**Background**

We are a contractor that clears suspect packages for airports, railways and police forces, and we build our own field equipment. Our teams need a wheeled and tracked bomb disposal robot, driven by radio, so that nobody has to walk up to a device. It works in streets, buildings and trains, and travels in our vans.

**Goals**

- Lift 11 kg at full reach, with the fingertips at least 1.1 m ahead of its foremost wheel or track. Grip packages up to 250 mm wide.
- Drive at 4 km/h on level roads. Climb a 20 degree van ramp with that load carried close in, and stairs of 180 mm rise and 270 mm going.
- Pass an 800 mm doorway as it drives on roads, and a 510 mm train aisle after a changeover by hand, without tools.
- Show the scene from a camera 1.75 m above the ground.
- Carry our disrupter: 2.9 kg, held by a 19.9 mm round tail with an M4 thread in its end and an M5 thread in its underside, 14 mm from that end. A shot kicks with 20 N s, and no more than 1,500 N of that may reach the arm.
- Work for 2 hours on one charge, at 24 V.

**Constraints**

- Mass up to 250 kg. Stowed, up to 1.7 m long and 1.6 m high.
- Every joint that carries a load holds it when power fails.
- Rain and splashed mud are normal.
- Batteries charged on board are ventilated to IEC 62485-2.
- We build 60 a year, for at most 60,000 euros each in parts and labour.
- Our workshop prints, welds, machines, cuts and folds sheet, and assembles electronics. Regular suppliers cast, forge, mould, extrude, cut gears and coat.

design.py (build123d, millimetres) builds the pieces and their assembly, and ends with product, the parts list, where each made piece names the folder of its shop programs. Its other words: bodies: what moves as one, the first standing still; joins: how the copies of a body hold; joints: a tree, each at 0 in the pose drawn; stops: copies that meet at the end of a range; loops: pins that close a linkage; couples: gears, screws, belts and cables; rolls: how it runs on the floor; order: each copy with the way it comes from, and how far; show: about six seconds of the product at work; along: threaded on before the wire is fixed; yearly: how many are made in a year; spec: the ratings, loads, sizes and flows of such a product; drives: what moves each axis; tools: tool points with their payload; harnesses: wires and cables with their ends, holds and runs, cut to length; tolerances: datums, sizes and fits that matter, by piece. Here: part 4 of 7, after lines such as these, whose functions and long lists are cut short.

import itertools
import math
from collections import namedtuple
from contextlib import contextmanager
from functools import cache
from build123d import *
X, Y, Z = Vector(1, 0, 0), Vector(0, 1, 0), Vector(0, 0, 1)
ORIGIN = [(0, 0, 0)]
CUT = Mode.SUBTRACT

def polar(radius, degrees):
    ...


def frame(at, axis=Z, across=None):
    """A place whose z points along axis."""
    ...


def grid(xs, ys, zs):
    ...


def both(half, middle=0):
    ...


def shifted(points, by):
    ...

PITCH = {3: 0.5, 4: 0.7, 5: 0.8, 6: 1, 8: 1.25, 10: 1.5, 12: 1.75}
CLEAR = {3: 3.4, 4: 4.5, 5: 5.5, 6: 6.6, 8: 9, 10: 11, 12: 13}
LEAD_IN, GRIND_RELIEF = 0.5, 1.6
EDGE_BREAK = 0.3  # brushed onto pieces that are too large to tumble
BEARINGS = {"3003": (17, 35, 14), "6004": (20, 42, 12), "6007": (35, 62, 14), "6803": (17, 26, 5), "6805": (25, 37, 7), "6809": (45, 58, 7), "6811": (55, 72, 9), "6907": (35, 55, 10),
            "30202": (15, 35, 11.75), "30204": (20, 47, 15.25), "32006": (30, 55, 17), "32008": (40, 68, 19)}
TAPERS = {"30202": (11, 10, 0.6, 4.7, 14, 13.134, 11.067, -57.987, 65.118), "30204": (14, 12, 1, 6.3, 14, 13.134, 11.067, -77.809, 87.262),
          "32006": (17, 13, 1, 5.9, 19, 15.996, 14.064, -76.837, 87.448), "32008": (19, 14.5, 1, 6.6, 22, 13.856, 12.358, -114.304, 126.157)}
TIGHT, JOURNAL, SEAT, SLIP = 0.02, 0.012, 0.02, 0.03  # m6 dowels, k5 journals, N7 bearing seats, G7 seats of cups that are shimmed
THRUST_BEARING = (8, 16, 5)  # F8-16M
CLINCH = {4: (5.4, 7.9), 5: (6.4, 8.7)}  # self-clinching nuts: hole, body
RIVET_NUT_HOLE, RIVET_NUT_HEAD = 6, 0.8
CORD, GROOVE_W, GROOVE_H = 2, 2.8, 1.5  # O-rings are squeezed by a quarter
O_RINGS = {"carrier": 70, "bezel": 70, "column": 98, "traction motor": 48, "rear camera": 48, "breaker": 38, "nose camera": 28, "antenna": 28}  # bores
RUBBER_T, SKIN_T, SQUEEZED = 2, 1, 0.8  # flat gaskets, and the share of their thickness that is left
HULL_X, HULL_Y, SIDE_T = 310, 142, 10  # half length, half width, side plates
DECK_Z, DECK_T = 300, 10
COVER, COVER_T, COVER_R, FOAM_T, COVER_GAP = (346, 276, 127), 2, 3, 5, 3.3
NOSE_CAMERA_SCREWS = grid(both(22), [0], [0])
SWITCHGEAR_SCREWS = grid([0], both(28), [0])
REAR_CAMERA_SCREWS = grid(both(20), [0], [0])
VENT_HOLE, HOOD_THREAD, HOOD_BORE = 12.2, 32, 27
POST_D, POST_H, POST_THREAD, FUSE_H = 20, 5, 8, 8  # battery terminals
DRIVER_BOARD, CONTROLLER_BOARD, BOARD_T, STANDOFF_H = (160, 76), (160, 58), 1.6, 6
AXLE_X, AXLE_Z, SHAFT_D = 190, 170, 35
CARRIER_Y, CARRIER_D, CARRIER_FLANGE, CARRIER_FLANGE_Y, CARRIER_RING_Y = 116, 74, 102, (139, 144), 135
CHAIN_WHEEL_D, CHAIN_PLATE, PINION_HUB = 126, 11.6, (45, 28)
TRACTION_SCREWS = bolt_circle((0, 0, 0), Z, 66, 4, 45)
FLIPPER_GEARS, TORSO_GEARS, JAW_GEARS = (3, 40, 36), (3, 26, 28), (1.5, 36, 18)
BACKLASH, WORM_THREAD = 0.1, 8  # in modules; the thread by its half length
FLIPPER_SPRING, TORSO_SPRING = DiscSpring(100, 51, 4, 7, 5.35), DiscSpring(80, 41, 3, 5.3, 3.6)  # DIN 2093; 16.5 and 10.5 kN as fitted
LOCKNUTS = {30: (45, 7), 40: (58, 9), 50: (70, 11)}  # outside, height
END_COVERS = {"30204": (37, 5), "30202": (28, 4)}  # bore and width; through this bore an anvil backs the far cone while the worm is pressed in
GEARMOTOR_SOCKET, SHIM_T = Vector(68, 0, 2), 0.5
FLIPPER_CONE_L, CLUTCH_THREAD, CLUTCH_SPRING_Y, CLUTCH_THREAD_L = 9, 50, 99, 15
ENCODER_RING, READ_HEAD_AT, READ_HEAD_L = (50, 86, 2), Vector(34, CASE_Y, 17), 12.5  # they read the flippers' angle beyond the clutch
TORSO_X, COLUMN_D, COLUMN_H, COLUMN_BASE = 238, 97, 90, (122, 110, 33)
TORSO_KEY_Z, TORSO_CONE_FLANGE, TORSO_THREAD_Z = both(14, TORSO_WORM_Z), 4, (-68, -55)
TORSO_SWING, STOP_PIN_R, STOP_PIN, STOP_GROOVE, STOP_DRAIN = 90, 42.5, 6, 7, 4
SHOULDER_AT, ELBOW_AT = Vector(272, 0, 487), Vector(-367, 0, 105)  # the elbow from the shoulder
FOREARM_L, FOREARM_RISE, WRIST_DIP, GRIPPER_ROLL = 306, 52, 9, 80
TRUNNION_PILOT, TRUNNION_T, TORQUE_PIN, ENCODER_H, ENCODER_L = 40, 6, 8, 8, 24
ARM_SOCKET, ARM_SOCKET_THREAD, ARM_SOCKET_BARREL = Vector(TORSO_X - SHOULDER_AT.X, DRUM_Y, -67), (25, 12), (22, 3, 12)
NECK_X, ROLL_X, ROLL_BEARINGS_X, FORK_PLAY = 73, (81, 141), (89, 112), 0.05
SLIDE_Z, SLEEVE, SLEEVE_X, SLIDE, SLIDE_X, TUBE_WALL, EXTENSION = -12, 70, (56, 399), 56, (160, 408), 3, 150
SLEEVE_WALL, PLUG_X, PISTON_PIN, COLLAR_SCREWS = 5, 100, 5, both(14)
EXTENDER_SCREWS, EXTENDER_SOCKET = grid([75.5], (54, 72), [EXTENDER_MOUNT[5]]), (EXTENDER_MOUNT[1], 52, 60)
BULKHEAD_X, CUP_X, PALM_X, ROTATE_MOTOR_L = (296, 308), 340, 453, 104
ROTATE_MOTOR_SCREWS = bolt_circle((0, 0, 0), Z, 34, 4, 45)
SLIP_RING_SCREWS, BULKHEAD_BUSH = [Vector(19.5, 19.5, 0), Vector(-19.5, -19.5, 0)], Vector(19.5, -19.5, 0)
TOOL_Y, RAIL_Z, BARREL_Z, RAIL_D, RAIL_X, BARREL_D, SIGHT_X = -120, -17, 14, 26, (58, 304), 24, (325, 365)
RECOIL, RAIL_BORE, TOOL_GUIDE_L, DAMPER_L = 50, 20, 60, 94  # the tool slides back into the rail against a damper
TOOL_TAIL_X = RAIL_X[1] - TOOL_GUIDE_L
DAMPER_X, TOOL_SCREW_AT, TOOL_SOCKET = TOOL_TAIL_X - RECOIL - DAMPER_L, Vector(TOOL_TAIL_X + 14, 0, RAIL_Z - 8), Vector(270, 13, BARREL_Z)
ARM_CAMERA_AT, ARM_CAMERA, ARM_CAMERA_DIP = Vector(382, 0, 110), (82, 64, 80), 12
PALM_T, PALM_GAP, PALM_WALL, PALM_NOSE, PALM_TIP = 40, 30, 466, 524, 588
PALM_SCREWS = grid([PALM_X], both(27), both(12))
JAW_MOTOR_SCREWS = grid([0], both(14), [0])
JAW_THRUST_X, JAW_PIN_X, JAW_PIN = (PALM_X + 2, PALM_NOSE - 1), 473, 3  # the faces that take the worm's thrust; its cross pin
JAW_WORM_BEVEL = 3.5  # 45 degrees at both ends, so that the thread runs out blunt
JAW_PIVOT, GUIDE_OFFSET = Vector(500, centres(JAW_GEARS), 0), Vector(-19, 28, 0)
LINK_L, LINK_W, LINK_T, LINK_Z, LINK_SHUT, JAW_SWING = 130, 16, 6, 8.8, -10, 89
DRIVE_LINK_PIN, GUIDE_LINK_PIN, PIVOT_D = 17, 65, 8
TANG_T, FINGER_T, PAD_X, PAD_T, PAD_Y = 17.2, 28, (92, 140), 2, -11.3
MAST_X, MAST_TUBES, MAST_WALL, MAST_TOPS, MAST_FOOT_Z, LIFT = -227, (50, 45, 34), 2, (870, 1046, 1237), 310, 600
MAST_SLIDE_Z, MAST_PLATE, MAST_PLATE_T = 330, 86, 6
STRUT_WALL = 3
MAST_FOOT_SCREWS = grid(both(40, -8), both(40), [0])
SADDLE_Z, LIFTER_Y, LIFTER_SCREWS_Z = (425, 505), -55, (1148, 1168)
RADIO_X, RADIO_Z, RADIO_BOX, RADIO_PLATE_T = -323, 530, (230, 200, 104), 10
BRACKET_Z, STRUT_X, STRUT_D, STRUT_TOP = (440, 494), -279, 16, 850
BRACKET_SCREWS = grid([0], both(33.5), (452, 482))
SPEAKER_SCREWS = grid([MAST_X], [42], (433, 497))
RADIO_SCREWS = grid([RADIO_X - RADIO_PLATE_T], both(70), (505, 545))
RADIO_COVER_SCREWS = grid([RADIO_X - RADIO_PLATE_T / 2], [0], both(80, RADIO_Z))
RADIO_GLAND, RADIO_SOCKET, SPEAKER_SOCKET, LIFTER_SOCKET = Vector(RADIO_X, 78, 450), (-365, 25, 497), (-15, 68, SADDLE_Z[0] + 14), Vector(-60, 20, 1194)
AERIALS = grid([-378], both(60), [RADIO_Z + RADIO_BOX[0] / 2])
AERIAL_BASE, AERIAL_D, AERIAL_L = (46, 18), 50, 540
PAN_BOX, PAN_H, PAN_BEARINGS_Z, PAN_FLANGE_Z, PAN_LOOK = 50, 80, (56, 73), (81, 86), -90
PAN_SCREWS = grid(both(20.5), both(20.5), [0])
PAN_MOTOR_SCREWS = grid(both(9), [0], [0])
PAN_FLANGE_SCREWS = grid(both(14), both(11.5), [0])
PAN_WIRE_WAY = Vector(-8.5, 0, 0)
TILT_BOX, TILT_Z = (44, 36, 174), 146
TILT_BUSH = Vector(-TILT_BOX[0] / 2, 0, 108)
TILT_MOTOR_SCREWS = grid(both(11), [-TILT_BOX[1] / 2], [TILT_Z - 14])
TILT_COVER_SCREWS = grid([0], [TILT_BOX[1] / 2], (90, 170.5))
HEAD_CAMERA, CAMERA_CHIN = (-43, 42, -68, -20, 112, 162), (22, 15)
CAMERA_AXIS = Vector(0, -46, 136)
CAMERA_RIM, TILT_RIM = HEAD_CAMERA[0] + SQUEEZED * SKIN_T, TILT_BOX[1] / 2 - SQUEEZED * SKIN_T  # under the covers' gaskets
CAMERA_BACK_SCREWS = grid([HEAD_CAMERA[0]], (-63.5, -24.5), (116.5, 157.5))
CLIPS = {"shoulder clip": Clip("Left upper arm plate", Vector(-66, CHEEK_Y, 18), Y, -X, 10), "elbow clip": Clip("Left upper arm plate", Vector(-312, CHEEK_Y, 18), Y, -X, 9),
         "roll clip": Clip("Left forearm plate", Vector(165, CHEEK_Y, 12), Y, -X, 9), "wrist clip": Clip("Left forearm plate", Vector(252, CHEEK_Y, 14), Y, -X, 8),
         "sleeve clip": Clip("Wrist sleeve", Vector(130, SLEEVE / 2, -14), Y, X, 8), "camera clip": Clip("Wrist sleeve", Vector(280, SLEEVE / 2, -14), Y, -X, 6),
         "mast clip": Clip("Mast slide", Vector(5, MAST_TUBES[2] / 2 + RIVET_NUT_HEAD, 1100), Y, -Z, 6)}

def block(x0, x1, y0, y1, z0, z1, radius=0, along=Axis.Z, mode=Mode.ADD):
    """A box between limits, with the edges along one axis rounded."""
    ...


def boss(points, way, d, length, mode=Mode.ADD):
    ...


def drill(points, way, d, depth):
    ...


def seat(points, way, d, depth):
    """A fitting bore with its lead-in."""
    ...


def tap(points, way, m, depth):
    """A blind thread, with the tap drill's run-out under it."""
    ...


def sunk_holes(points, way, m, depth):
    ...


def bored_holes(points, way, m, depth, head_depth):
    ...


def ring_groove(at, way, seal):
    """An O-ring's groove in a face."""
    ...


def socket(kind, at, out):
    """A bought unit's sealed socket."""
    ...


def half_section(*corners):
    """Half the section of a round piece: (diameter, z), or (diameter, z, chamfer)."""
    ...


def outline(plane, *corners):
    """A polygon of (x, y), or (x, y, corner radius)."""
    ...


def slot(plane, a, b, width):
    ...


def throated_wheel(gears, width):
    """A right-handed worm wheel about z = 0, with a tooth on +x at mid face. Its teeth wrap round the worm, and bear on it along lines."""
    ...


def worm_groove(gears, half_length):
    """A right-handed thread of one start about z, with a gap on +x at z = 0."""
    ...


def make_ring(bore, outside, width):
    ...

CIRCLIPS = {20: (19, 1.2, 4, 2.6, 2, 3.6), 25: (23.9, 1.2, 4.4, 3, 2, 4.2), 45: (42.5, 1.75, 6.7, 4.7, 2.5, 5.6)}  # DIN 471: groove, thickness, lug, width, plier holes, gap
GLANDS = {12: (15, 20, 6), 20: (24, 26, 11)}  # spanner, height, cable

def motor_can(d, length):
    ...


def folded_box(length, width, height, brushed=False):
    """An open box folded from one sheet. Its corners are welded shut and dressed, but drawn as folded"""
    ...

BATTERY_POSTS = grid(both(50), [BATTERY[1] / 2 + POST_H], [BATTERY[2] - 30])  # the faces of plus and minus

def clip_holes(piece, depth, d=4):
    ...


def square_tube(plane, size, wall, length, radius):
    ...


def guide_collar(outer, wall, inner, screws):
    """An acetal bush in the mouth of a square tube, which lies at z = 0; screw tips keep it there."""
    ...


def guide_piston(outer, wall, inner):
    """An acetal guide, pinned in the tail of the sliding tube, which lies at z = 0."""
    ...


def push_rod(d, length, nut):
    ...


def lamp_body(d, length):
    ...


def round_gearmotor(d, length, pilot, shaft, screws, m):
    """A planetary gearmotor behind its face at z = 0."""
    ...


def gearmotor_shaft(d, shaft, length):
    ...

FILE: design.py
def make_palm():
    half, gap, guide = PALM_T / 2, PALM_GAP / 2, JAW_PIVOT + GUIDE_OFFSET
    edge = [(PALM_X, 36, 3), (guide.X - 14, guide.Y + 10, 12), (guide.X + 36, guide.Y + 10, 30), (PALM_TIP, 26, 14)]
    with BuildPart() as palm:
        extrude(outline(Plane.XY.offset(-half), *[(x, -y, r) for x, y, r in edge], *edge[::-1]), PALM_T, Z)
        block(PALM_WALL, PALM_NOSE, *both(80), *both(gap), 8.5, Axis.Y, CUT)
        for way in (-1, 1):
            block(PALM_NOSE - 20, PALM_TIP, way * 7.5, way * 80, *both(gap), mode=CUT)
            block(PALM_X, PALM_WALL + 20, way * 36, way * 80, *both(gap), mode=CUT)
            drill([(p.X, way * p.Y, -half) for p in (JAW_PIVOT, guide)], Z, PIVOT_D, PALM_T)
        seat([(PALM_X, 0, 0)], X, 22, PALM_WALL - PALM_X + 4)
        drill([(PALM_NOSE, 0, 0)], X, 9.8, 13)
        drill([(PALM_NOSE, 0, 0)], X, 10, 11)
        drill(shifted(JAW_MOTOR_SCREWS, X * PALM_X), X, CLEAR[3], PALM_WALL - PALM_X)
        tap(PALM_SCREWS, X, 4, 8)
    return palm.part


def make_jaw_worm():
    module, _, d = JAW_GEARS
    tip, neck, thread = d + 2 * module, d - 2.5 * module - 0.25, WORM_THREAD * module
    tail, nose = (x + way * THRUST_BEARING[2] - JAW_PIVOT.X for x, way in zip(JAW_THRUST_X, (1, -1)))
    with BuildPart() as shaft:
        revolve(half_section((8, tail + 0.05), (neck, tail + 0.05, LEAD_IN), (neck, -thread), (tip, JAW_WORM_BEVEL - thread), (tip, thread - JAW_WORM_BEVEL), (neck, thread),
                             (neck, nose), (7.96, nose), (7.96, nose + 15, LEAD_IN), (0, nose + 15), (0, -18), (7.8, -18), (7.8, -20), (8, -20)))
        worm_groove(JAW_GEARS, thread)
        drill([(-neck / 2, 0, JAW_PIN_X - JAW_PIVOT.X)], X, JAW_PIN - TIGHT, neck)
    return shaft.part


def make_worm_bush():
    with BuildPart() as bush:
        revolve(half_section((8, -1), (13, -1), (13, 0), (10, 0), (10, 9, 0.3), (8, 9)))
    return bush.part

def jaw_wheel(phase):
    with BuildPart() as wheel:
        add(throated_wheel(JAW_GEARS, TANG_T))
        drill([(0, 0, -TANG_T / 2)], Z, PIVOT_D, TANG_T)
        drill([polar(DRIVE_LINK_PIN, LINK_SHUT - phase) - Z * TANG_T / 2], Z, 6 - TIGHT, TANG_T)
    return wheel.part


def make_upper_jaw_wheel():
    return jaw_wheel(0)


def make_lower_jaw_wheel():
    """Across the worm, its teeth stand half a pitch on."""
    return jaw_wheel(180 / JAW_GEARS[1])


def link(pin):
    with BuildPart() as plate:
        extrude(slot(Plane.XY, (0, 0), (LINK_L, 0), LINK_W), LINK_T, Z)
        drill(grid((0, LINK_L), [0], [0]), Z, PIVOT_D, LINK_T)
        drill([(pin, 0, 0)], Z, 6 - TIGHT, LINK_T)
    return plate.part


@cache
def make_drive_link():
    return link(DRIVE_LINK_PIN)


@cache
def make_guide_link():
    return link(GUIDE_LINK_PIN)


@cache
def make_finger():
    with BuildPart() as finger:
        extrude(outline(Plane.XY.offset(-FINGER_T / 2), (-7, -9, 8), (14, -9, 8), (38, 9, 10), (88, PAD_Y, 6), (142, PAD_Y, 1), (142, 2, 9), (105, 4, 20), (46, 33, 14), (20, 27, 14),
                        (-10, 37, 10), (-29, 37, 8), (-29, 21, 8)), FINGER_T, Z)
        for way in (-1, 1):
            block(-30, 14, -20, 40, way * TANG_T / 2, way * FINGER_T, mode=CUT)
        drill(shifted([(0, 0, 0), GUIDE_OFFSET], Z * -TANG_T / 2), Z, PIVOT_D, TANG_T)
    return finger.part


@cache
def make_finger_pad():
    with BuildPart() as pad:
        block(*PAD_X, *both(FINGER_T / 2 - 1), 0, PAD_T, 2)
    return pad.part


# ======== Mast: x and y from its axis ========

def make_mast_foot():
    window = both(MAST_TUBES[1] / 2 - MAST_WALL)
    with BuildPart() as foot:
        block(-56, 40, *both(50), DECK_Z, MAST_FOOT_Z, 6)
        block(*window, *window, DECK_Z, MAST_FOOT_Z, 3, mode=CUT)  # the guide tube is welded through it
        drill(shifted(MAST_FOOT_SCREWS, Z * DECK_Z), Z, CLEAR[8], DECK_T)
    return foot.part


def make_mast_socket():
    with BuildPart() as tube:
        square_tube(Plane.XY.offset(MAST_FOOT_Z), MAST_TUBES[0], MAST_WALL, MAST_TOPS[0] - MAST_FOOT_Z, MAST_WALL)
        chamfer(tube.faces().sort_by(Axis.Z)[-1].outer_wire().edges(), EDGE_BREAK)
    return tube.part


def make_mast_guide_tube():
    with BuildPart() as tube:
        square_tube(Plane.XY.offset(MAST_FOOT_Z), MAST_TUBES[1], MAST_WALL, MAST_TOPS[1] - MAST_FOOT_Z, MAST_WALL)
        drill([(0, -MAST_TUBES[1] / 2, MAST_TOPS[1] - 10)], Y, CLINCH[4][0], MAST_TUBES[1])
    return tube.part


PAN_LEAD_Z = MAST_TOPS[2] - 48


def make_mast_slide():
    size = MAST_TUBES[2]
    with BuildPart() as tube:
        square_tube(Plane.XY.offset(MAST_SLIDE_Z), size, TUBE_WALL, MAST_TOPS[2] - MAST_SLIDE_Z, TUBE_WALL)
        drill([(9, -size / 2, MAST_SLIDE_Z + 8)], Y, PISTON_PIN - TIGHT, size)
        bored_holes(grid([0], [size / 2], LIFTER_SCREWS_Z), -Y, 5, size, TUBE_WALL)
        drill([(0, size / 2, PAN_LEAD_Z)], -Y, 13, TUBE_WALL)
        clip_holes("Mast slide", TUBE_WALL + RIVET_NUT_HEAD, RIVET_NUT_HOLE)
    return tube.part


def make_mast_collar():
    return guide_collar(MAST_TUBES[1], MAST_WALL, MAST_TUBES[2], [0])


def make_mast_piston():
    return guide_piston(MAST_TUBES[1], MAST_WALL, MAST_TUBES[2])


def make_mast_plate():
    with BuildPart() as plate:
        block(*both(MAST_PLATE / 2), *both(MAST_PLATE / 2), -MAST_PLATE_T, 0, 5)
        drill(ORIGIN, -Z, 10, MAST_PLATE_T)
        sunk_holes(PAN_MOTOR_SCREWS, -Z, 3, MAST_PLATE_T)
        drill(PAN_SCREWS, -Z, CLEAR[4], MAST_PLATE_T)
    return plate.part


def make_mast_saddle():
    half = MAST_TUBES[0] / 2
    with BuildPart() as saddle:
        block(0.5 - half, half + 10, LIFTER_Y - 21, 42, *SADDLE_Z, 3, Axis.X)
        block(-half, half, *both(half + 0.1), *SADDLE_Z, mode=CUT)
        tap(shifted(BRACKET_SCREWS, X * (0.5 - half)), X, 6, 20)
        bored_holes([(0, LIFTER_Y, SADDLE_Z[0])], Z, 8, 80, 25)
        tap(shifted(SPEAKER_SCREWS, X * -MAST_X), -Y, 4, 9)
    return saddle.part


def make_speaker():
    with BuildPart() as speaker:
        block(*both(24), 42, 45, *SADDLE_Z, 5, Axis.Y)
        block(*both(32), 45, 92, SADDLE_Z[0] + 14, SADDLE_Z[1] - 14, 10, Axis.Y)
        for k in range(-2, 3):
            block(*both(22), 90, 92, *both(2, sum(SADDLE_Z) / 2 + 8 * k), mode=CUT)
        drill(shifted(SPEAKER_SCREWS, X * -MAST_X), Y, CLEAR[4], 3)
        socket("M8", SPEAKER_SOCKET, -Z)
    return speaker.part


LIFTER_NOSE, LIFTER_COLLAR, LIFTER_STEP = SADDLE_Z[1] + 12, (672, 696), 866


def make_lift_actuator():
    with BuildPart() as actuator:
        revolve(half_section((0, LIFTER_STEP), (30, LIFTER_STEP), (30, 1052), (26, 1054), (26, 1168), (0, 1168)))
        block(-22, 20, *both(20), 1168, 1218, 8)
        block(*both(11), 8, -LIFTER_Y - MAST_TUBES[2] / 2, LIFTER_SCREWS_Z[0] - 8, 1180)
        add(frame((-20, 0, 1194), -X) * motor_can(40, 74))
        drill([(0, 0, LIFTER_STEP)], Z, 23, 60)
        drill([(0, 0, LIFTER_STEP)], Z, 18.1, LIFTER_NOSE + LIFT + 35 - LIFTER_STEP)
        drill(grid([0], [-LIFTER_Y - MAST_TUBES[2] / 2], LIFTER_SCREWS_Z), -Y, 5, 14)
        socket("M8", LIFTER_SOCKET, Y)
    return actuator.part


def make_lift_actuator_sleeve():
    low, high = LIFTER_COLLAR
    with BuildPart() as sleeve:
        revolve(half_section((14.1, LIFTER_NOSE), (23, LIFTER_NOSE, 1), (23, low), (29, low, 2), (29, high, 2), (23, high), (23, LIFTER_STEP + 60),
                             (18.1, LIFTER_STEP + 60), (18.1, LIFTER_NOSE + 15), (14.1, LIFTER_NOSE + 15)))
    return sleeve.part


def make_lift_rod():
    return push_rod(14, LIFT + 47, 18)


def make_radio_bracket():
    with BuildPart() as bracket:
        block(RADIO_X, MAST_X - MAST_TUBES[0] / 2, *both(42), *BRACKET_Z, 8, Axis.X)
        drill(shifted(BRACKET_SCREWS, X * RADIO_X), X, CLEAR[6], 80)
        seat([(STRUT_X, 0, BRACKET_Z[1])], -Z, STRUT_D + 0.1, 40)
        drill([(STRUT_X, 0, BRACKET_Z[1])], -Z, 13, BRACKET_Z[1] - BRACKET_Z[0])
    return bracket.part


def make_mast_strut():
    length = STRUT_TOP - BRACKET_Z[1] + 40
    with BuildPart() as tube:
        boss(ORIGIN, Z, STRUT_D, length)
        drill(ORIGIN, Z, STRUT_D - 2 * STRUT_WALL, length)
        drill([(0, 0, length)], -Z, 10.5, 14)
        drill([(0, 0, length)], -Z, 12, 11)  # gland M12 x 1.5
    return tube.part


def make_radio_plate():
    half = RADIO_BOX[1] / 2 - COVER_T - 0.1
    with BuildPart() as plate:
        block(RADIO_X - RADIO_PLATE_T, RADIO_X, *both(half), *both(RADIO_BOX[0] / 2 - COVER_T - 0.3, RADIO_Z), 2, Axis.X)
        drill(shifted(BRACKET_SCREWS, X * RADIO_X), -X, CLEAR[6], RADIO_PLATE_T)
        drill(RADIO_SCREWS, X, 4, RADIO_PLATE_T)
        drill([RADIO_GLAND], -X, 12, RADIO_PLATE_T)
        for way in (-1, 1):
            tap(shifted(RADIO_COVER_SCREWS, Y * way * half), Y * -way, 4, 10)
    return plate.part


def make_radio_gasket():
    """A frame on the plate's inner face, whose edge the cover's walls squeeze."""
    height, width = (size / 2 - COVER_T + 1.5 for size in RADIO_BOX[:2])
    with BuildPart() as gasket:
        block(*both(width), *both(height), 0, FOAM_T, 2)
        block(*both(width - FOAM_T), *both(height - FOAM_T), 0, FOAM_T, 2, mode=CUT)
    return gasket.part


RADIO_COVER_PLACE = frame((RADIO_X - RADIO_BOX[2], 0, RADIO_Z), X, Z)


def make_radio_cover():
    inside = RADIO_COVER_PLACE.inverse()
    with BuildPart() as cover:
        folded_box(*RADIO_BOX)
        drill([(inside * Pos(p)).position for p in AERIALS], -X, CLEAR[12], COVER_T)
        drill([(inside * Pos(p)).position - Y * RADIO_BOX[1] / 2 for p in RADIO_COVER_SCREWS], Y, 4.8, RADIO_BOX[1])
    return cover.part


def make_radio():
    face = RADIO_X - RADIO_PLATE_T
    with BuildPart() as radio:
        block(face - 3, face, *both(77), 497, 553, 3, Axis.X)
        block(face - 56, face, *both(62), 497, 553, 3, Axis.X)
        for k in range(-4, 5):
            block(face - 56, face - 50, *both(3, 12 * k), 497, 553, mode=CUT)
        drill(RADIO_SCREWS, -X, CLEAR[4], 3)
        socket("M8", RADIO_SOCKET, -Z)
    return radio.part


@cache
def make_antenna_base():
    size, height = AERIAL_BASE
    with BuildPart() as base:
        block(*both(size / 2), *both(size / 2), 0, height, 6)
        chamfer(base.edges().group_by(Axis.Z)[-1], 1)
        drill(ORIGIN, Z, CLEAR[12], height)
        ring_groove((0, 0, 0), Z, "antenna")
    return base.part


@cache
def make_antenna_mount():
    with BuildPart() as mount:
        revolve(half_section((0, -30), (12, -30), (12, 0), (44, 0), (44, 3), (22, 3), (22, 89), (46, 89), (44, 100), (34, 122), (20, 128), (20, 160), (0, 160)))
    return mount.part


@cache
def make_antenna_coil():
    with BuildPart() as coil:
        with BuildLine():
            path = Helix(13.5, 81, 20.5, center=(0, 0, 5.5))
        with BuildSketch(Plane(path @ 0, z_dir=path % 0)):
            Circle(2.5)
        sweep(is_frenet=True)
    return coil.part


@cache
def make_antenna():
    with BuildPart() as radome:
        revolve(half_section((0, 160), (AERIAL_D, 160, 4), (AERIAL_D, AERIAL_L, 4), (0, AERIAL_L)))
    return radome.part


# ======== Camera head: heights from the mast plate; it looks along x ========

def make_pan_housing():
    with BuildPart() as housing:
        block(*both(PAN_BOX / 2), *both(PAN_BOX / 2), 0, PAN_H, 5)
        seat([(0, 0, PAN_H)], -Z, 37 - SEAT, 7)
        seat(ORIGIN, Z, 38, PAN_BEARINGS_Z[0] - 1)
        drill(ORIGIN, Z, 37 - SEAT, PAN_BEARINGS_Z[0] + 7)
        drill(ORIGIN, Z, 34, PAN_H)
        tap(PAN_SCREWS, Z, 4, 11.5)
        drill([(0, PAN_BOX / 2, 28)], -Y, 13, 8)
        drill([(-PAN_BOX / 2, 0, 28)], X, 4, 8)
    return housing.part


def make_pan_spindle():
    groove, (under, top) = PAN_BEARINGS_Z[0], PAN_FLANGE_Z
    with BuildPart() as spindle:
        revolve(half_section((0, 2), (9.98, 2, LEAD_IN), (9.98, groove - 4), (25 + JOURNAL, groove - 4, LEAD_IN), (25 + JOURNAL, groove - 1.3), (23.9, groove - 1.3), (23.9, groove), (25 + JOURNAL, groove),
                             (25 + JOURNAL, PAN_H), (27.5, PAN_H), (27.5, under), (44, under), (44, top, LEAD_IN), (0, top)))
        block(-1.6, 1.6, -5, 5, 2, 10, mode=CUT)  # takes the motor's tang
        drill([PAN_WIRE_WAY + Z * top], -Z, 5, top - groove + 4)
        sunk_holes(shifted(PAN_FLANGE_SCREWS, Z * under), Z, 3, top - under)
    return spindle.part


def make_pan_gearmotor():
    with BuildPart() as motor:
        add(round_gearmotor(24, 57, 10, 6, PAN_MOTOR_SCREWS, 3))
        socket("M8", (0, 12, PAN_LEAD_Z - MAST_TOPS[2]), Y)
    return motor.part


def make_pan_gearmotor_shaft():
    with BuildPart() as shaft:
        gearmotor_shaft(24, 5.98, MAST_PLATE_T + 9.5)
        for way in (-1, 1):
            block(way * 1.57, way * 4, -4, 4, MAST_PLATE_T + 1, 20, mode=CUT)
    return shaft.part


def make_pan_slip_ring():
    with BuildPart() as stator:
        revolve(half_section((12, 0), (37.9, 0), (37.9, 26), (24.1, 26), (24.1, 2), (12, 2)))
        socket("M8", (0, 19.5, 14), Y)
    return stator.part


def make_pan_slip_ring_rotor():
    return make_ring(9.9, 24, 24)


def tilt_walls(y0, y1):
    (length, width, top), foot = TILT_BOX, PAN_FLANGE_Z[1]
    block(*both(length / 2), y0, y1, foot, top, 3, Axis.Y)
    block(*both(length / 2 - 3), 6 - width / 2, y1, foot + 10, top - 7, 5.5, Axis.Y, CUT)


def make_tilt_gasket():
    with BuildPart() as gasket:
        tilt_walls(TILT_RIM, TILT_RIM + SKIN_T)
        drill(shifted(TILT_COVER_SCREWS, Y), -Y, CLEAR[3], 3)
    return gasket.part


def make_tilt_housing():
    width, foot = TILT_BOX[1], PAN_FLANGE_Z[1]
    with BuildPart() as housing:
        tilt_walls(-width / 2, TILT_RIM)
        seat([(0, -width / 2, TILT_Z)], Y, 14, 6)
        sunk_holes(TILT_MOTOR_SCREWS, Y, 3, 6)
        tap(TILT_COVER_SCREWS, -Y, 3, 7.5)
        tap(shifted(PAN_FLANGE_SCREWS, Z * foot), Z, 3, 6)
        drill([PAN_WIRE_WAY + Z * foot], Z, 8, 10)
        drill([TILT_BUSH], X, 8, 3)
    return housing.part


def make_tilt_cover():
    length, width, top = TILT_BOX
    with BuildPart() as cover:
        block(*both(length / 2), width / 2, width / 2 + 2, PAN_FLANGE_Z[1], top, 3, Axis.Y)
        drill(TILT_COVER_SCREWS, Y, CLEAR[3], 2)
    return cover.part


def make_tilt_gearmotor():
    """Its shaft on z, its motor toward -y."""
    with BuildPart() as motor:
        block(*both(16), -19, 17, -26, 0, 5)
        add(frame((7, -19, -14), -Y) * motor_can(17, 27))
        boss(ORIGIN, Z, 13.96, 6)
        drill([(0, 0, 6)], -Z, 8.1, 12)
        drill([(0, 0, -6)], -Z, 20.1, 10)
        drill([(p.X, p.Z - TILT_Z, 0) for p in TILT_MOTOR_SCREWS], -Z, 3, 8)
    return motor.part


def make_tilt_gearmotor_shaft():
    with BuildPart() as shaft:
        revolve(half_section((0, -15.95), (20, -15.95), (20, -6.05), (7.98, -6.05), (7.98, 17.5, LEAD_IN), (0, 17.5)))
        block(-4, 4, 3, 5, 8, 18, mode=CUT)
    return shaft.part


def camera_walls(x0, x1):
    block(x0, x1, *HEAD_CAMERA[2:], 6, Axis.X)
    block(x0, HEAD_CAMERA[1] - 8, *both(16, CAMERA_AXIS.Y), *both(20, CAMERA_AXIS.Z), 8.5, Axis.X, CUT)


def make_camera_gasket():
    with BuildPart() as gasket:
        camera_walls(CAMERA_RIM - SKIN_T, CAMERA_RIM)
        drill(shifted(CAMERA_BACK_SCREWS, -X), X, CLEAR[3], 3)
    return gasket.part


def make_camera_housing():
    _, front, _, inner, bottom, top = HEAD_CAMERA
    width, drop = CAMERA_CHIN
    _, y, z = CAMERA_AXIS
    with BuildPart() as housing:
        extrude(outline(Plane.YZ.offset(CAMERA_RIM), (inner, z), (inner - width - 12, z), (inner - width - 12, bottom), (inner - width, bottom, 10.5),
                        (inner - width, bottom - drop, 3), (inner - 5, bottom - drop, 3), (inner, bottom + 2, 6)), front - CAMERA_RIM, X)
        camera_walls(CAMERA_RIM, front)
        seat([(front, y, z)], -X, 34.4, 5)
        drill([(front, y, z)], -X, 24, 8)
        drill([(0, inner, TILT_Z)], -Y, 8, 12)  # opens into the camera's room
        drill([(0, inner - 5, top)], -Z, 4, top - TILT_Z)
        drill([(0, y, top)], -Z, 6, 6)
        tap(CAMERA_BACK_SCREWS, X, 3, 7.5)
    return housing.part


def make_camera_back():
    back, _, *rest = HEAD_CAMERA
    with BuildPart() as plate:
        block(back - 2, back, *rest, 6, Axis.X)
        drill(CAMERA_BACK_SCREWS + shifted(grid([back], [0], both(12)), CAMERA_AXIS), -X, CLEAR[3], 2)
        drill([CAMERA_AXIS + X * back], -X, 12, 2)
    return plate.part


def make_zoom_camera():
    with BuildPart() as camera:
        block(0, 58, *both(15), *both(18), 8, Axis.X)
        boss([(58, 0, 0)], X, 26, 16)
        drill(grid([0], [0], both(12)), X, 3, 8)
        boss(ORIGIN, -X, 11.8, 2.5)
        socket("M8", (-2.5, 0, 0), -X)
    return camera.part


def make_camera_window():
    with BuildPart() as pane:
        boss(ORIGIN, Z, 33, 2)
    return pane.part


def make_head_lamp():
    with BuildPart() as lamp:
        lamp_body(42, 36)
        boss([(0, -18, 0)], -Y, 14, 4)
        boss([(0, -22, 0)], -Y, 6, 6)
        socket("M5", (0, 0, -18), -Z)
    return lamp.part


# ======== The list of pieces ========

PIECES = {}
AL, AL_SHEET, AL_TUBE = "aluminium 6061-T6", "aluminium 5052-H32", "aluminium 6063-T6"
LIGHT, GREY, BRIGHT, HARD, BLACK = "#b9bbc4 paint", "#8a8e98 paint", "aluminium", "grey hard anodised aluminium", "#1c1e20 paint"


def made(names, material, finish):
    for name in names.split(", "):
        PIECES[name] = {"folder": name.lower().replace(" ", "_"), "material": material, "finish": finish}


def bought(what, *parts):
    """Each part of the unit: name, material, finish, grams, and its threads."""
    for name, material, finish, grams, *threads in parts:
        PIECES[name] = {"bought": what, "material": material, "finish": finish, "grams": grams}
        if threads:
            PIECES[name]["threads"] = sum(threads, [])


def thread(points, way, d, length, pitch=None, male=False):
    return [{"male": male, "d": d, "pitch": pitch or PITCH[d], "from": Vector(p), "to": Vector(p) + way * length} for p in points]


made("Left hull side, Right hull side, Belly, Battery cover, Radio cover", AL_SHEET, GREY)
made("Battery tray, Battery stop, Board tray, Shaft guard", AL_SHEET, BRIGHT)
made("Tilt cover, Camera back", AL_SHEET, LIGHT)
made("Front deck, Rear deck, Camera bezel, Radio plate, Vent collar", AL, GREY)
made("Flipper gear case, Torso gear case, Bearing carrier, Jockey slide, Track jockey slide, Wheel adapter, Torso column, Motor bulkhead", AL, BRIGHT)
made("Track hub, Drive inner sprocket, Idle inner sprocket, Track roller", AL, HARD)
made("Jockey roller stud, Hull roller stud, Flipper roller stud", "aluminium 7075-T6", HARD)
made("Tensioner, End wheel, End wheel cap, Shoulder head, Elbow head, Wrist head, Left upper arm plate, Right upper arm plate, Upper arm top web, Upper arm bottom web, "
     "Left forearm plate, Right forearm plate, Forearm top web, Forearm bottom web, Side cover, Cable duct, Roll housing, Slide flange, Extender mount, Junction box, "
     "Camera post, Tool bracket, Tool rail, Sight clamp, Rotator housing, Palm, Finger, Mast foot, Mast plate, Mast saddle, Radio bracket, Antenna base, Pan housing, "
     "Tilt housing, Camera housing, Wrist sleeve", AL, LIGHT)
made("Left flipper arm, Right flipper arm", "aluminium 7075-T6", LIGHT)
made("Motor adapter, Wrist motor adapter, Drum cover, Wrist drum cover, Gripper spindle, Pan spindle", "aluminium 7075-T6", BRIGHT)
made("Mast socket, Mast guide tube, Mast strut", AL_TUBE, LIGHT)
made("Wrist slide, Mast slide", AL_TUBE, HARD)
made("Flipper shaft", "alloy steel 42CrMo4", "steel")
made("Torso spindle, Roll spindle", "alloy steel 42CrMo4", "nickel")  # electroless, the seals' lands too
made("Quill, Jaw worm, Clutch hub, Flipper clutch cone, Torso clutch cone, Clamp ring, Wrist clamp ring", "alloy steel 42CrMo4", "steel")
made("Flipper worm, Torso worm", "case-hardening steel 16MnCr5", "steel")
made("Flipper hub", "alloy steel 42CrMo4", "nickel")
made("Chain wheel, Chain roller", "steel C45", "zinc steel")
made("Shaft spacer, Hub spacer, Torso spacer, Stub axle, Tie rod, Hub cap, Trunnion", "stainless steel 303", "stainless steel")
made("Drive link, Guide link, Shaft end washer", "stainless steel 304", "stainless steel")
made("Wrist collar, Wrist piston, Mast collar, Mast piston, Forearm rest", "acetal (POM)", "#c4c5cb plastic")
made("Step gasket, Tilt gasket, Camera gasket, Finger pad", "rubber EPDM", "black rubber")
made("Front deck gasket, Rear deck gasket, Cover gasket, Radio gasket", "foam", "black foam")  # closed-cell EPDM
made("Driver board, Controller board", "FR4", "green paint")
made("Front rim frame, Rear rim frame", AL_SHEET, GREY)
PIECES["Clutch hub"]["threads"] = thread([Z * (CARRIER_Y - CLUTCH_THREAD_L)], Z, CLUTCH_THREAD, CLUTCH_THREAD_L, 1.5, True)
PIECES["Torso spindle"]["threads"] = thread([Z * TORSO_THREAD_Z[0]], Z, 40, TORSO_THREAD_Z[1] - TORSO_THREAD_Z[0], 1.5, True)
PIECES["Roll spindle"]["threads"] = thread([(0, 0, ROLL_BEARINGS_X[1] + 17 - NECK_X)], Z, 30, 8.5, 1.5, True)

bought("pneumatic knobbly tyre 13 x 5.00-6, 4 ply, 180 kg", ("Tyre", "rubber", "#26282a rubber", 3000))
bought("steel wheel rim 6 inch, four holes, with valve", ("Wheel rim", "steel", "#b4bcc6 paint", 1900))
bought("corded rubber track belt, 44 cleats, 31 wide, toothed, with guide rib and pinned splice", ("Main track", "rubber", "#303234 rubber", 650))
bought("corded rubber track belt, 43 cleats, 30 wide, toothed, with guide rib and pinned splice", ("Flipper track", "rubber", "#303234 rubber", 560))
bought("roller chain 08B-1, simplex, 46 pitches, closed by a riveted outer link, nickel plated", ("Drive chain", "steel", "steel", 410))
bought("sprocket 08B-1, 15 teeth, bore 20, keyway 6", ("Chain pinion", "steel C45", "steel", 341, *[thread([(way * PINION_HUB[0] + Z * PINION_HUB[1]) / 2], -way, 6, 12.5) for way in (X, Y)]))
bought("sealed planetary gear motor 24 V 800 W, 20 to 1, 150 rpm, 48 N m, with spring brake 4 N m and encoder",
       ("Traction motor", "steel", BLACK, 7400, thread(TRACTION_SCREWS, -Z, 6, 14)), ("Traction motor shaft", "steel", "steel", 400))
for use, rating, grams in (("Flipper", "62 mm, 24 V 300 W, 40 N m at 50 rpm for a minute, 65 rpm light, with spring brake and suppressor", 1500),
                           ("Torso", "52 mm, 24 V 200 W, 21 N m at 60 rpm, with spring brake, suppressor and multi-turn absolute encoder", 1100)):
    bought(f"right-angle planetary gear motor {rating}", (f"{use} gearmotor", "aluminium", BRIGHT, grams), (f"{use} gearmotor output", "steel", "steel", 60))
for use, rating in (("Joint", "150 W, 250 rpm, 4.2 N m"), ("Wrist", "100 W, 250 rpm, 2.8 N m")):
    bought(f"worm gear motor 24 V {rating}, with spring brake, slip clutch, suppressor and sealed socket",
           (f"{use} gearmotor", "aluminium", "#c3c7cf paint", 1100), (f"{use} gearmotor output", "steel", "steel", 60))
# The worm wheels are a gear maker's, bored to order: the shop's hobbing machine cuts no throat
for name, (module, teeth, _), build, grams in (("Flipper worm wheel", FLIPPER_GEARS, "double cone bore 86", 1300), ("Torso worm wheel", TORSO_GEARS, "double cone bore 54", 600),
                                               ("Upper jaw wheel", JAW_GEARS, "bore 8, pin hole by a tooth", 350), ("Lower jaw wheel", JAW_GEARS, "bore 8, pin hole by a gap", 350)):
    bought(f"throated worm wheel, module {module}, {teeth} teeth, one start, right hand, CuSn12Ni, {build}", (name, "phosphor bronze", "bronze", grams))
for size, grams in ((FLIPPER_SPRING, 182), (TORSO_SPRING, 87)):
    bought(f"disc spring DIN 2093 {size.outside} x {size.bore} x {size.t}, free height {size.free}", (f"Disc spring {size.outside}", "spring steel", "blackened steel", grams))
bought("absolute magnetic ring encoder 5 V, ring {} x {} x {}, oil-tight read head M10 x 1".format(*ENCODER_RING),
       ("Encoder ring", "stainless steel", "stainless steel", 55), ("Read head", "stainless steel", BLACK, 15, thread(ORIGIN, -Z, 10, READ_HEAD_L, 1, True)))
for use, rating, grams in (("Shoulder", "size 32, 160 to 1, 281 N m mean, 484 N m peak", (430, 110, 350)), ("Elbow", "size 32, 120 to 1, 281 N m mean, 459 N m peak", (430, 110, 350)),
                           ("Wrist", "size 25, 100 to 1, 140 N m mean, 204 N m peak", (190, 55, 175))):
    bought(f"strain wave gear, cup component set with hollow hub, {rating}",
           *[(f"{use} {part}", "steel", "steel", g) for part, g in zip(("circular spline", "flexspline", "wave generator"), grams)])
bought("absolute magnetic angle encoder M18 x 1, 5 V", ("Angle encoder", "stainless steel", BLACK, 35, thread(ORIGIN, -Z, 18, ENCODER_L, 1, True)))
PIECES["Encoder magnet"] = {"bought": "MAGNET 10x3"}
bought("sealed strain wave gear motor, size 25, 24 V 100 W, 1200 to 1, 3.3 rpm, 140 N m mean, 229 N m peak, ISO 14 splined shaft, with spring brake 0.4 N m and absolute encoder",
       ("Roll gearmotor", "steel", BLACK, 1900), ("Roll gearmotor output", "steel", "steel", 300))
bought("linear actuator 24 V 50 W, 1000 N at 6.5 mm/s, 10 mm/s light, stroke 150, self-locking Tr16x2 lead screw, with limit switches and encoder",
       ("Extension actuator", "aluminium", LIGHT, 1200, thread(EXTENDER_SCREWS, Z, 5, 10)), ("Extension rod", "stainless steel", "chrome", 190, thread(ORIGIN, Z, 8, 20)))
bought("linear actuator 24 V 30 W, 200 N, 25 mm/s, stroke 600, self-locking lead screw, with limit switches and encoder",
       ("Lift actuator", "aluminium", LIGHT, 1150, thread(grid([0], [-LIFTER_Y - MAST_TUBES[2] / 2], LIFTER_SCREWS_Z), -Y, 5, 14), thread([Z * LIFTER_STEP], Z, 23, 25, 1)),
       ("Lift actuator sleeve", "aluminium", "#33363b paint", 160, thread([Z * LIFTER_STEP], Z, 23, 25, 1, True)), ("Lift rod", "stainless steel", "chrome", 420, thread(ORIGIN, Z, 8, 20)))
bought("planetary gear motor 42 mm, 24 V 40 W, 400 to 1, 8 rpm, 25 N m, with brake and an absolute angle sensor on its output shaft",
       ("Rotate gearmotor", "steel", BLACK, 680, thread(ROTATE_MOTOR_SCREWS, -Z, 4, 9)), ("Rotate gearmotor shaft", "steel", "steel", 80))
bought("planetary gear motor 36 mm, 24 V 45 W, 40 rpm, 7 N m, with cross-drilled shaft and multi-turn absolute encoder",
       ("Jaw gearmotor", "steel", BLACK, 470, thread([(p.Y, p.Z, 0) for p in JAW_MOTOR_SCREWS], -Z, 3, 9)), ("Jaw gearmotor shaft", "steel", "steel", 40))
bought("planetary gear motor 24 mm, 24 V 6 W, 600 to 1, 5 rpm, 3 N m, with encoder",
       ("Pan gearmotor", "steel", BLACK, 130, thread(PAN_MOTOR_SCREWS, -Z, 3, 9)), ("Pan gearmotor shaft", "steel", "steel", 14))
bought("self-locking worm gear motor 24 V 5 W, 3.5 rpm, 3 N m, with potentiometer",
       ("Tilt gearmotor", "steel", "zinc steel", 140, thread([(p.X, p.Z - TILT_Z, 0) for p in TILT_MOTOR_SCREWS], -Z, 3, 8)), ("Tilt gearmotor shaft", "steel", "steel", 30))
bought("through-bore slip ring, bore 24, 6 x 5 A", ("Gripper slip ring", "PBT", "black plastic", 70, thread(SLIP_RING_SCREWS, Z, 3, 10)), ("Gripper slip ring rotor", "PBT", "black plastic", 25))
bought("through-bore slip ring, bore 10, 10 x 2 A, for video", ("Pan slip ring", "PBT", "black plastic", 35), ("Pan slip ring rotor", "PBT", "black plastic", 15))
bought("flanged sintered bronze bush 8 x 10 x 10", ("Worm bush", "sintered bronze", "bronze", 3))
bought("thrust ball bearing F8-16M, 8 x 16 x 5", ("Thrust bearing race", "bearing steel 100Cr6", "steel", 2.6), ("Thrust bearing washer", "bearing steel 100Cr6", "steel", 1.4))
bought("sealed lead-acid battery 12 V 60 Ah, with folding handles", ("Battery", "ABS", "#2c2e31 plastic", 19500, thread(BATTERY_POSTS, -Y, 6, POST_THREAD)))
bought("battery terminal fuse M6, 58 V 150 A, breaks 5 kA, ignition protected", ("Terminal fuse", "PBT", "black plastic", 12, thread(ORIGIN, -Z, 6, POST_THREAD - 1, male=True)))
bought("insulating battery terminal boot for 25 mm2 cable", ("Terminal boot", "rubber EPDM", "black rubber", 6))
bought("webbing strap 38 mm with cam buckle", ("Battery strap", "fabric", "black fabric", 90))
bought("circuit breaker and battery isolator switch 24 V 120 A, with insulating stud boots", ("Main breaker", "PBT", "black plastic", 230, thread(SWITCHGEAR_SCREWS, Z, 5, 10)))
bought("power distribution unit 24 V with 150 A main contactor, insulating stud boots, self-resetting breakers of 90, 20, 20 and 5 A and a 20 A charging fuse", ("Power unit", "PBT", "black plastic", 520, thread(SWITCHGEAR_SCREWS, Z, 5, 10)))
bought("dual traction amplifier 24 V 2 x 60 A, CAN, with brake outputs and encoder inputs", ("Traction amplifier", "aluminium", BLACK, 380))
bought("emergency stop button 22 mm, 40 mm head, twist release, 2 NC, positively opened", ("Stop button", "PA6", "black plastic", 14, thread([(0, 0, -13)], Z, 22, 12.5, 1.5, True)),
       ("Stop button head", "PA6", "#c0281e plastic", 14), ("Stop button nut", "PA6", "grey plastic", 4, thread([(0, 0, -8)], Z, 22, 6, 1.5)), ("Stop button contacts", "PA6", "grey plastic", 28))
for m, pitch, grams in ((12, 1, 5), (22, 1.5, 10), (HOOD_THREAD, 1.5, 16)):
    bought(f"panel nut M{m} x {pitch}", (f"Panel nut M{m}", "brass", "steel", grams, thread(ORIGIN, Z, m, 5, pitch)))
bought("membrane vent plug M12 x 1, IP68, with its seal", ("Vent", "PA6", "black plastic", 3, thread(ORIGIN, -Z, 12, 10, 1, True)))
bought("open vent M32 x 1.5 with rain hood, stainless gauze and seal, 450 mm2 free", ("Vent hood", "PA6", "grey plastic", 20, thread(ORIGIN, -Z, HOOD_THREAD, 9, 1.5, True)))
bought("sealed panel socket M22, 2 poles, 24 V 25 A, with its seal and screw cap", ("Charging socket", "PA6", "black plastic", 30, thread(ORIGIN, -Z, 22, 16, 1.5, True)))
bought("sealed key switch M22, 12 V 4 A, key free when off, with its seal", ("Key switch", "brass", "chrome", 60, thread(ORIGIN, -Z, 22, 14, 1.5, True)))
for name, kind in (("Mast connector", "push-pull, 22 pins"), ("Radio connector", "push-pull, 8 pins"), ("Wrist connector", "push-pull, 12 pins")):
    bought(f"sealed panel socket {kind}, thread M20 x 1.5, with its seal", (name, "brass", "steel", 35, thread(ORIGIN, -Z, 20, DECK_T, 1.5, True)))
bought("potted panel socket, 60 pins of 5 A, thread M25 x 1.5, IP68, with its seal",
       ("Arm connector", "aluminium", "steel", 25, thread(ORIGIN, -Z, *ARM_SOCKET_THREAD, 1.5, True), thread([Z * ARM_SOCKET_BARREL[1]], Z, ARM_SOCKET_BARREL[0], 9, 1.5, True)))
bought("angled plug, 60 pins of 5 A, with screw collar and potted boot, IP68", ("Arm plug", "aluminium", BLACK, 45, thread([Z * ARM_SOCKET_BARREL[1]], Z, ARM_SOCKET_BARREL[0], 9, 1.5)))
bought("amber beacon lamp 12 V 2 W", ("Beacon", "PC", "#e8861c plastic", 60, thread(ORIGIN, -Z, 12, 8, 1.5, True)))
bought("sealed driving camera 12 V 2 W", ("Nose camera", "aluminium", "#55585e paint", 80, thread(NOSE_CAMERA_SCREWS, -Z, 4, 6)))
bought("sealed ball camera 12 V 2 W", ("Rear camera", "aluminium", "chrome", 320, thread(REAR_CAMERA_SCREWS, Z, 4, 9)))
bought("sealed zoom camera with lamp, 12 V 8 W", ("Arm camera", "aluminium", LIGHT, 520, thread([(0, ARM_CAMERA[1] / 2, 0)], -Y, 6, 12)), ("Arm lamp", "aluminium", BLACK, 110))
bought("sealed aiming camera 12 V 2 W", ("Sight camera", "aluminium", BLACK, 120, thread([(0, -20, -17)], Y, 6, 10)))
bought("colour zoom camera module 12 V 3 W", ("Zoom camera", "ABS", "black plastic", 110, thread(grid([0], [0], both(12)), X, 3, 8)))
bought("glass window 33 x 2", ("Camera window", "glass", "clear", 4))
bought("sealed LED lamp 12 V 3 W", ("Head lamp", "aluminium", BLACK, 70, thread([(0, -22, 0)], -Y, 6, 6, male=True)))
bought("weatherproof speaker 8 ohm 5 W", ("Speaker", "ASA", "black plastic", 220))
bought("weatherproof microphone with preamplifier", ("Microphone", "ASA", "black plastic", 20, thread(ORIGIN, -Z, 10, 8, male=True)))
bought("radio transceiver for data, video and sound, 12 V 10 W", ("Radio", "aluminium", BLACK, 650))
bought("glass fibre antenna on a spring base with sealing washer, 50 ohm", ("Antenna mount", "steel", BLACK, 380, thread([(0, 0, -30)], Z, 12, 20, 1, True)),
       ("Antenna coil", "stainless steel", "chrome", 120), ("Antenna", "glass fibre", "#9aa3a6 paint", 330))
bought("disrupter, an accessory from its own maker", ("Disrupter", "steel", "#141516 paint", 2900, thread([TOOL_SCREW_AT], Z, 5, 12), thread([(TOOL_TAIL_X, 0, RAIL_Z)], X, 4, 7)))
bought(f"hydraulic shock absorber, stroke {RECOIL}, 70 J, with return spring", ("Recoil damper", "steel", "blackened steel", 160, thread(ORIGIN, Z, 5, 10)),
       ("Recoil damper rod", "steel", "chrome", 25, thread([Z * (DAMPER_L + RECOIL)], Z, 4, 6, male=True)))
bought("clamping knob M8 with dog point", ("Tool knob", "aluminium", BRIGHT, 90, thread(ORIGIN, -Z, 8, 12, male=True)))
bought("toggle latch with keeper, stainless", ("Latch", "stainless steel", "stainless steel", 35), ("Latch keeper", "stainless steel", "stainless steel", 9))
bought("hexagon standoff M3 x 6, male and female", ("Standoff", "brass", "steel", 1, thread(ORIGIN, -Z, 3, 4, male=True), thread([(0, 0, STANDOFF_H)], -Z, 3, 5)))
bought("strain relief grommet for an 8 mm hole, bore 4", ("Cable bush", "rubber EPDM", "black rubber", 0.4))
bought(f"hardened dowel pin {STOP_PIN} m6 x 16, steel, ISO 8734", ("Stop pin", "hardened steel, 60 HRC", "steel", 3.5))
bought(f"hardened dowel pin with pulling thread {TORQUE_PIN} m6 x 20, steel, ISO 8735", ("Torque pin", "hardened steel, 60 HRC", "steel", 7))
for bore, outside in ((25, 35), (37, 47), (45, 55), (50, 62)):
    bought(f"shim ring DIN 988 {bore} x {outside} x {SHIM_T}", (f"Shim {bore}x{outside}", "steel", "steel", 2))
bought("taper screw plug DIN 906 M12 x 1.5, stainless", ("Screw plug", "stainless steel", "stainless steel", 7, thread(ORIGIN, -Z, 12, SIDE_T, 1.5, True)))
PIECES["Pivot nut"] = {"bought": "ISO7040 M6"}
bought("knurled blind rivet nut M4, flat head", ("Rivet nut", "stainless steel", "stainless steel", 1.5, thread([Z * RIVET_NUT_HEAD], -Z, 4, 10.8)))
PIECES.update({f"Clinch nut M{m}": {"bought": f"CLINCH M{m}"} for m in CLINCH})
PIECES.update({f"O-ring {bore}": {"bought": f"ORING {bore}x{CORD}", "material": "rubber NBR"} for bore in O_RINGS.values()})
for (m, (_, height)), grams in zip(LOCKNUTS.items(), (45, 85, 140)):
    bought(f"self-locking bearing locknut M{m} x 1.5", (f"Locknut M{m}", "steel", "steel", grams, thread(ORIGIN, Z, m, height, 1.5)))
for m in GLANDS:
    bought(f"cable gland M{m} x 1.5, nylon, IP68", (f"Gland M{m}", "PA6", "black plastic", m // 2, thread(ORIGIN, -Z, m, 8, 1.5, True)))

for d, (groove, t, *_) in CIRCLIPS.items():
    bought(f"shaft circlip DIN 471 {d} x {t}, groove {groove} x {t + 0.1:g}", (f"Circlip {d}", "spring steel", "blackened steel", round(d * d / 300, 1)))
    PIECES[f"Circlip {d}"]["flexible"] = True
for d, outside, width in ((35, 55, 8), (45, 62, 8), (50, 62, 7), (50, 72, 8)):
    bought(f"rotary shaft seal {d} x {outside} x {width}, type A, nbr", (f"Shaft seal {d}x{outside}x{width}", "rubber NBR", "black rubber", 20))
for (outside, width), grams in zip(END_COVERS.values(), (10, 6)):
    bought(f"end cover seal {outside} x {width}, type VK, nbr on a steel cup", (f"End cover seal {outside}x{width}", "rubber NBR", "black rubber", grams))
for width, height, length in ((10, 8, 28), (10, 8, 36), (12, 8, 28)):
    bought(f"parallel key DIN6885 B {width} x {height} x {length}, steel C45", (f"Key {width}x{height}x{length}", "steel", "steel", round(width * height * length * 0.0078)))
for d, length, m, tip, grams in ((8, 40, 6, 11, 23), (8, 30, 6, 11, 19)):
    bought(f"shoulder screw ISO 7379 {d} x {length}, M{m}", (f"Shoulder screw {d}x{length}", "steel", "chrome", grams, thread([(0, 0, -length)], -Z, m, tip, male=True)))
for number, (d, outside, width) in BEARINGS.items():
    grams = (outside ** 2 - d ** 2) * width * 0.0045
    bought(f"{'taper roller' if number in TAPERS else 'sealed ball'} bearing {number}, {d} x {outside} x {width}",
           (f"Bearing {number} inner ring", "bearing steel 100Cr6", "steel", round(grams / 3 * (1 + (number in TAPERS)))),
           (f"Bearing {number} outer ring", "bearing steel 100Cr6", "steel", round(grams / 3 * (2 - (number in TAPERS)))))


# ======== Where each copy stands, in the order of assembly ========

PLACES, BODIES, JOINS, JOINTS, COUPLES, DRIVES, STOPS, LOOPS, ORDER = {}, {"hull": []}, [], [], [], [], [], [], []
BENCHES = [ORDER]
WORLD = Location()
STANDARDS = {"Cap screw": "ISO4762", "Steel cap screw": "ISO4762", "Sunk screw": "ISO10642", "Button screw": "ISO7380", "Set screw": "ISO4026"}
SPECIALS = {"Flange bolt": "hex flange bolt M{} x {}, stainless, DIN 6921", "Sealing screw": "self-sealing button head screw M{} x {}, stainless, with a seal under its head",
            "Tommy screw": "tommy screw M{} x {} with fixed bar, stainless, with a locking patch"}


def point(place, at=(0, 0, 0)):
    return Vector(*(round(v, 4) for v in (place * Pos(Vector(at))).position))


def heading(place, way=Z):
    return Vector(*(round(v, 6) for v in (place * Pos(way)).position - place.position))


def copy_of(piece, body, place):
    PLACES.setdefault(piece, []).append(place)
    name = f"{piece}-{len(PLACES[piece])}"
    BODIES.setdefault(body, []).append(name)
    return name


def step(names, way=None, travel=60, **words):
    BENCHES[-1].append({"put": list(names), **({"from": way, "travel": travel} if way is not None else {}), **words})


def put(piece, body, place, way=Z, travel=60, **words):
    """One copy, which comes in from the side that way points to, as seen from its own place."""
    name = copy_of(piece, body, place)
    step([name], heading(place, way) if way is not None else None, travel, **words)
    return name


def unit(place, way, travel, *parts):
    """The parts (piece, body) of one bought unit, which go in together."""
    names = [copy_of(piece, body, place * (own[0] if own else WORLD)) for piece, body, *own in parts]
    step(names, heading(place, way), travel)
    return names


def screws(kind, m, length, body, place, points, way, approach=2):
    """Screws whose heads bear at points, and which go in along way. All but the four wheel screws are set with medium thread lock."""
    piece = f"{kind} M{m}x{length}"
    if kind in SPECIALS:
        bought(SPECIALS[kind].format(m, length), (piece, "stainless steel", "stainless steel", round(m * m * (length + 2 * m) / 160, 1), thread(ORIGIN, -Z, m, length, male=True)))
    else:
        PIECES[piece] = {"bought": f"{STANDARDS[kind]} M{m}x{length}", "finish": "zinc steel" if kind == "Steel cap screw" else "stainless steel"}  # the steel ones: class 12.9, zinc flake
    names = [copy_of(piece, body, place * frame(p, -way)) for p in points]
    step(names, heading(place, -way), length + approach)
    return names


def dowel(d, length, body, place, *into):
    PIECES[f"Dowel {d}x{length}"] = {"bought": f"ISO2338 {d}x{length}"}
    pin = put(f"Dowel {d}x{length}", body, place, -Z, length + 5)
    join("press", pin, *into)
    return pin


def clinch_nuts(m, sheet, place, points, way):
    """Pressed into a thin wall from the side that way points to. The metal flows into their undercut, which is drawn plain"""
    names = [copy_of(f"Clinch nut M{m}", "hull", place * frame(p, way)) for p in points]
    step(names, heading(place, way), 5)
    join("press", sheet, *names)


def o_ring(seal, place, at, out):
    """Laid into the groove of a face on the hull that looks along out."""
    put(f"O-ring {O_RINGS[seal]}", "hull", place * frame(at, out) * Pos(0, 0, CORD / 2 - GROOVE_H))


def grommet(hole, wall, body, place, piece, way=Z, **words):
    name = f"Grommet {hole}x{wall}"
    bought(f"open cable grommet for a {hole} mm hole in a {wall} mm wall", (name, "rubber EPDM", "black rubber", 1))
    join("press", piece, put(name, body, place, way, 15, **words))  # its inner lip is left off


def panel_part(piece, place, m, wall):
    put(piece, "hull", place, Z, 35)
    put(f"Panel nut M{m}", "hull", place * frame((0, 0, -wall), -Z), Z, 120)


def join(how, first, *others):
    JOINS.extend([first, other, how] for other in others)


def bearing(number, place, way, travel, shaft_body, seat_body, housing):
    inner, outer = unit(place, way, travel, (f"Bearing {number} inner ring", shaft_body), (f"Bearing {number} outer ring", seat_body))
    join("press", outer, housing)
    return inner


@contextmanager
def bearing_pair(number, place, stations, shaft, *words):
    """Back to back, each from its own end of the housing. The shaft goes in between the two, while a tube in the empty second seat backs the first inner ring."""
    first, second = (place * (Pos(0, 0, at) if at == max(stations) else frame((0, 0, at + BEARINGS[number][2]), -Z)) for at in stations)
    ring = bearing(number, first, Z, *words)
    yield
    join("press", f"{shaft}-{len(PLACES[shaft])}", ring, bearing(number, second, Z, *words))


@contextmanager
def aside(name, way, travel=60, **words):
    """What is put inside is built on the bench, and then goes in as one."""
    BENCHES.append([])
    yield
    steps = BENCHES.pop()
    BENCHES[-1].append({"group": name, "steps": steps})
    step(["@" + name], way, travel, **words)


def hinge(name, on, place, axis=Z, span=None, kind="hinge", **words):
    JOINTS.append({"name": name, "type": kind, "on": on, "moves": name, "at": point(place), "axis": heading(place, axis), **({"range": span} if span else {}), **words})


def drive(joint, by, rated, peak, speed, brake=True):
    DRIVES.append({"joint": joint, "by": by, "rated": rated, "peak": peak, "speed": speed, "brake": brake})


def clips_on(piece, body, place):
    for key, clip in CLIPS.items():
        if clip.piece == piece:
            CLIP_PLACES[key] = spot = place * frame(clip.screw, clip.normal, clip.along)
            name = f"Cable clip {clip.bore}"
            bought(f"P-clip {clip.bore} mm, band 12 wide, rubber-lined steel, M4", (name, "steel", "black rubber", 6))
            CLIP_COPIES[key] = put(name, body, spot, Z, 15)
            screws("Button screw", 4, {"Wrist sleeve": 6, "Mast slide": 12}.get(piece, 8), body, spot, [(0, 0, 1.5)], -Z)


CLIP_PLACES, CLIP_COPIES = {}, {}
ENDS = {"front": Pos(AXLE_X, 0, AXLE_Z), "rear": Rot(0, 0, 180) * Pos(AXLE_X, 0, AXLE_Z)}
TORSO = Pos(TORSO_X, 0, DECK_Z)
UPPER_ARM = Pos(SHOULDER_AT)
ARM_SOCKET_PLACE = UPPER_ARM * frame(ARM_SOCKET, Y)
FOREARM = UPPER_ARM * Pos(ELBOW_AT) * Rot(0, -FOREARM_RISE, 0)
WRIST = FOREARM * Pos(FOREARM_L, 0, 0) * Rot(0, FOREARM_RISE + WRIST_DIP, 0)
SLIDER = WRIST * Pos(0, 0, SLIDE_Z)
GRIPPER = SLIDER * Rot(GRIPPER_ROLL, 0, 0)
MAST = Pos(MAST_X, 0, 0)
MAST_TOP = MAST * Pos(0, 0, MAST_TOPS[2] + MAST_PLATE_T)
HEAD = MAST_TOP * Rot(0, 0, PAN_LOOK)
HUBS, TYRES = {}, []


def corners_of(end):
    """Both sides of an axle: the corner's name, its way outward, and its place with z outward."""
    for hand in (1, -1):
        yield f"{end} {'left' if (hand > 0) == (end == 'front') else 'right'}", hand, ENDS[end] * frame((0, 0, 0), Y * hand)
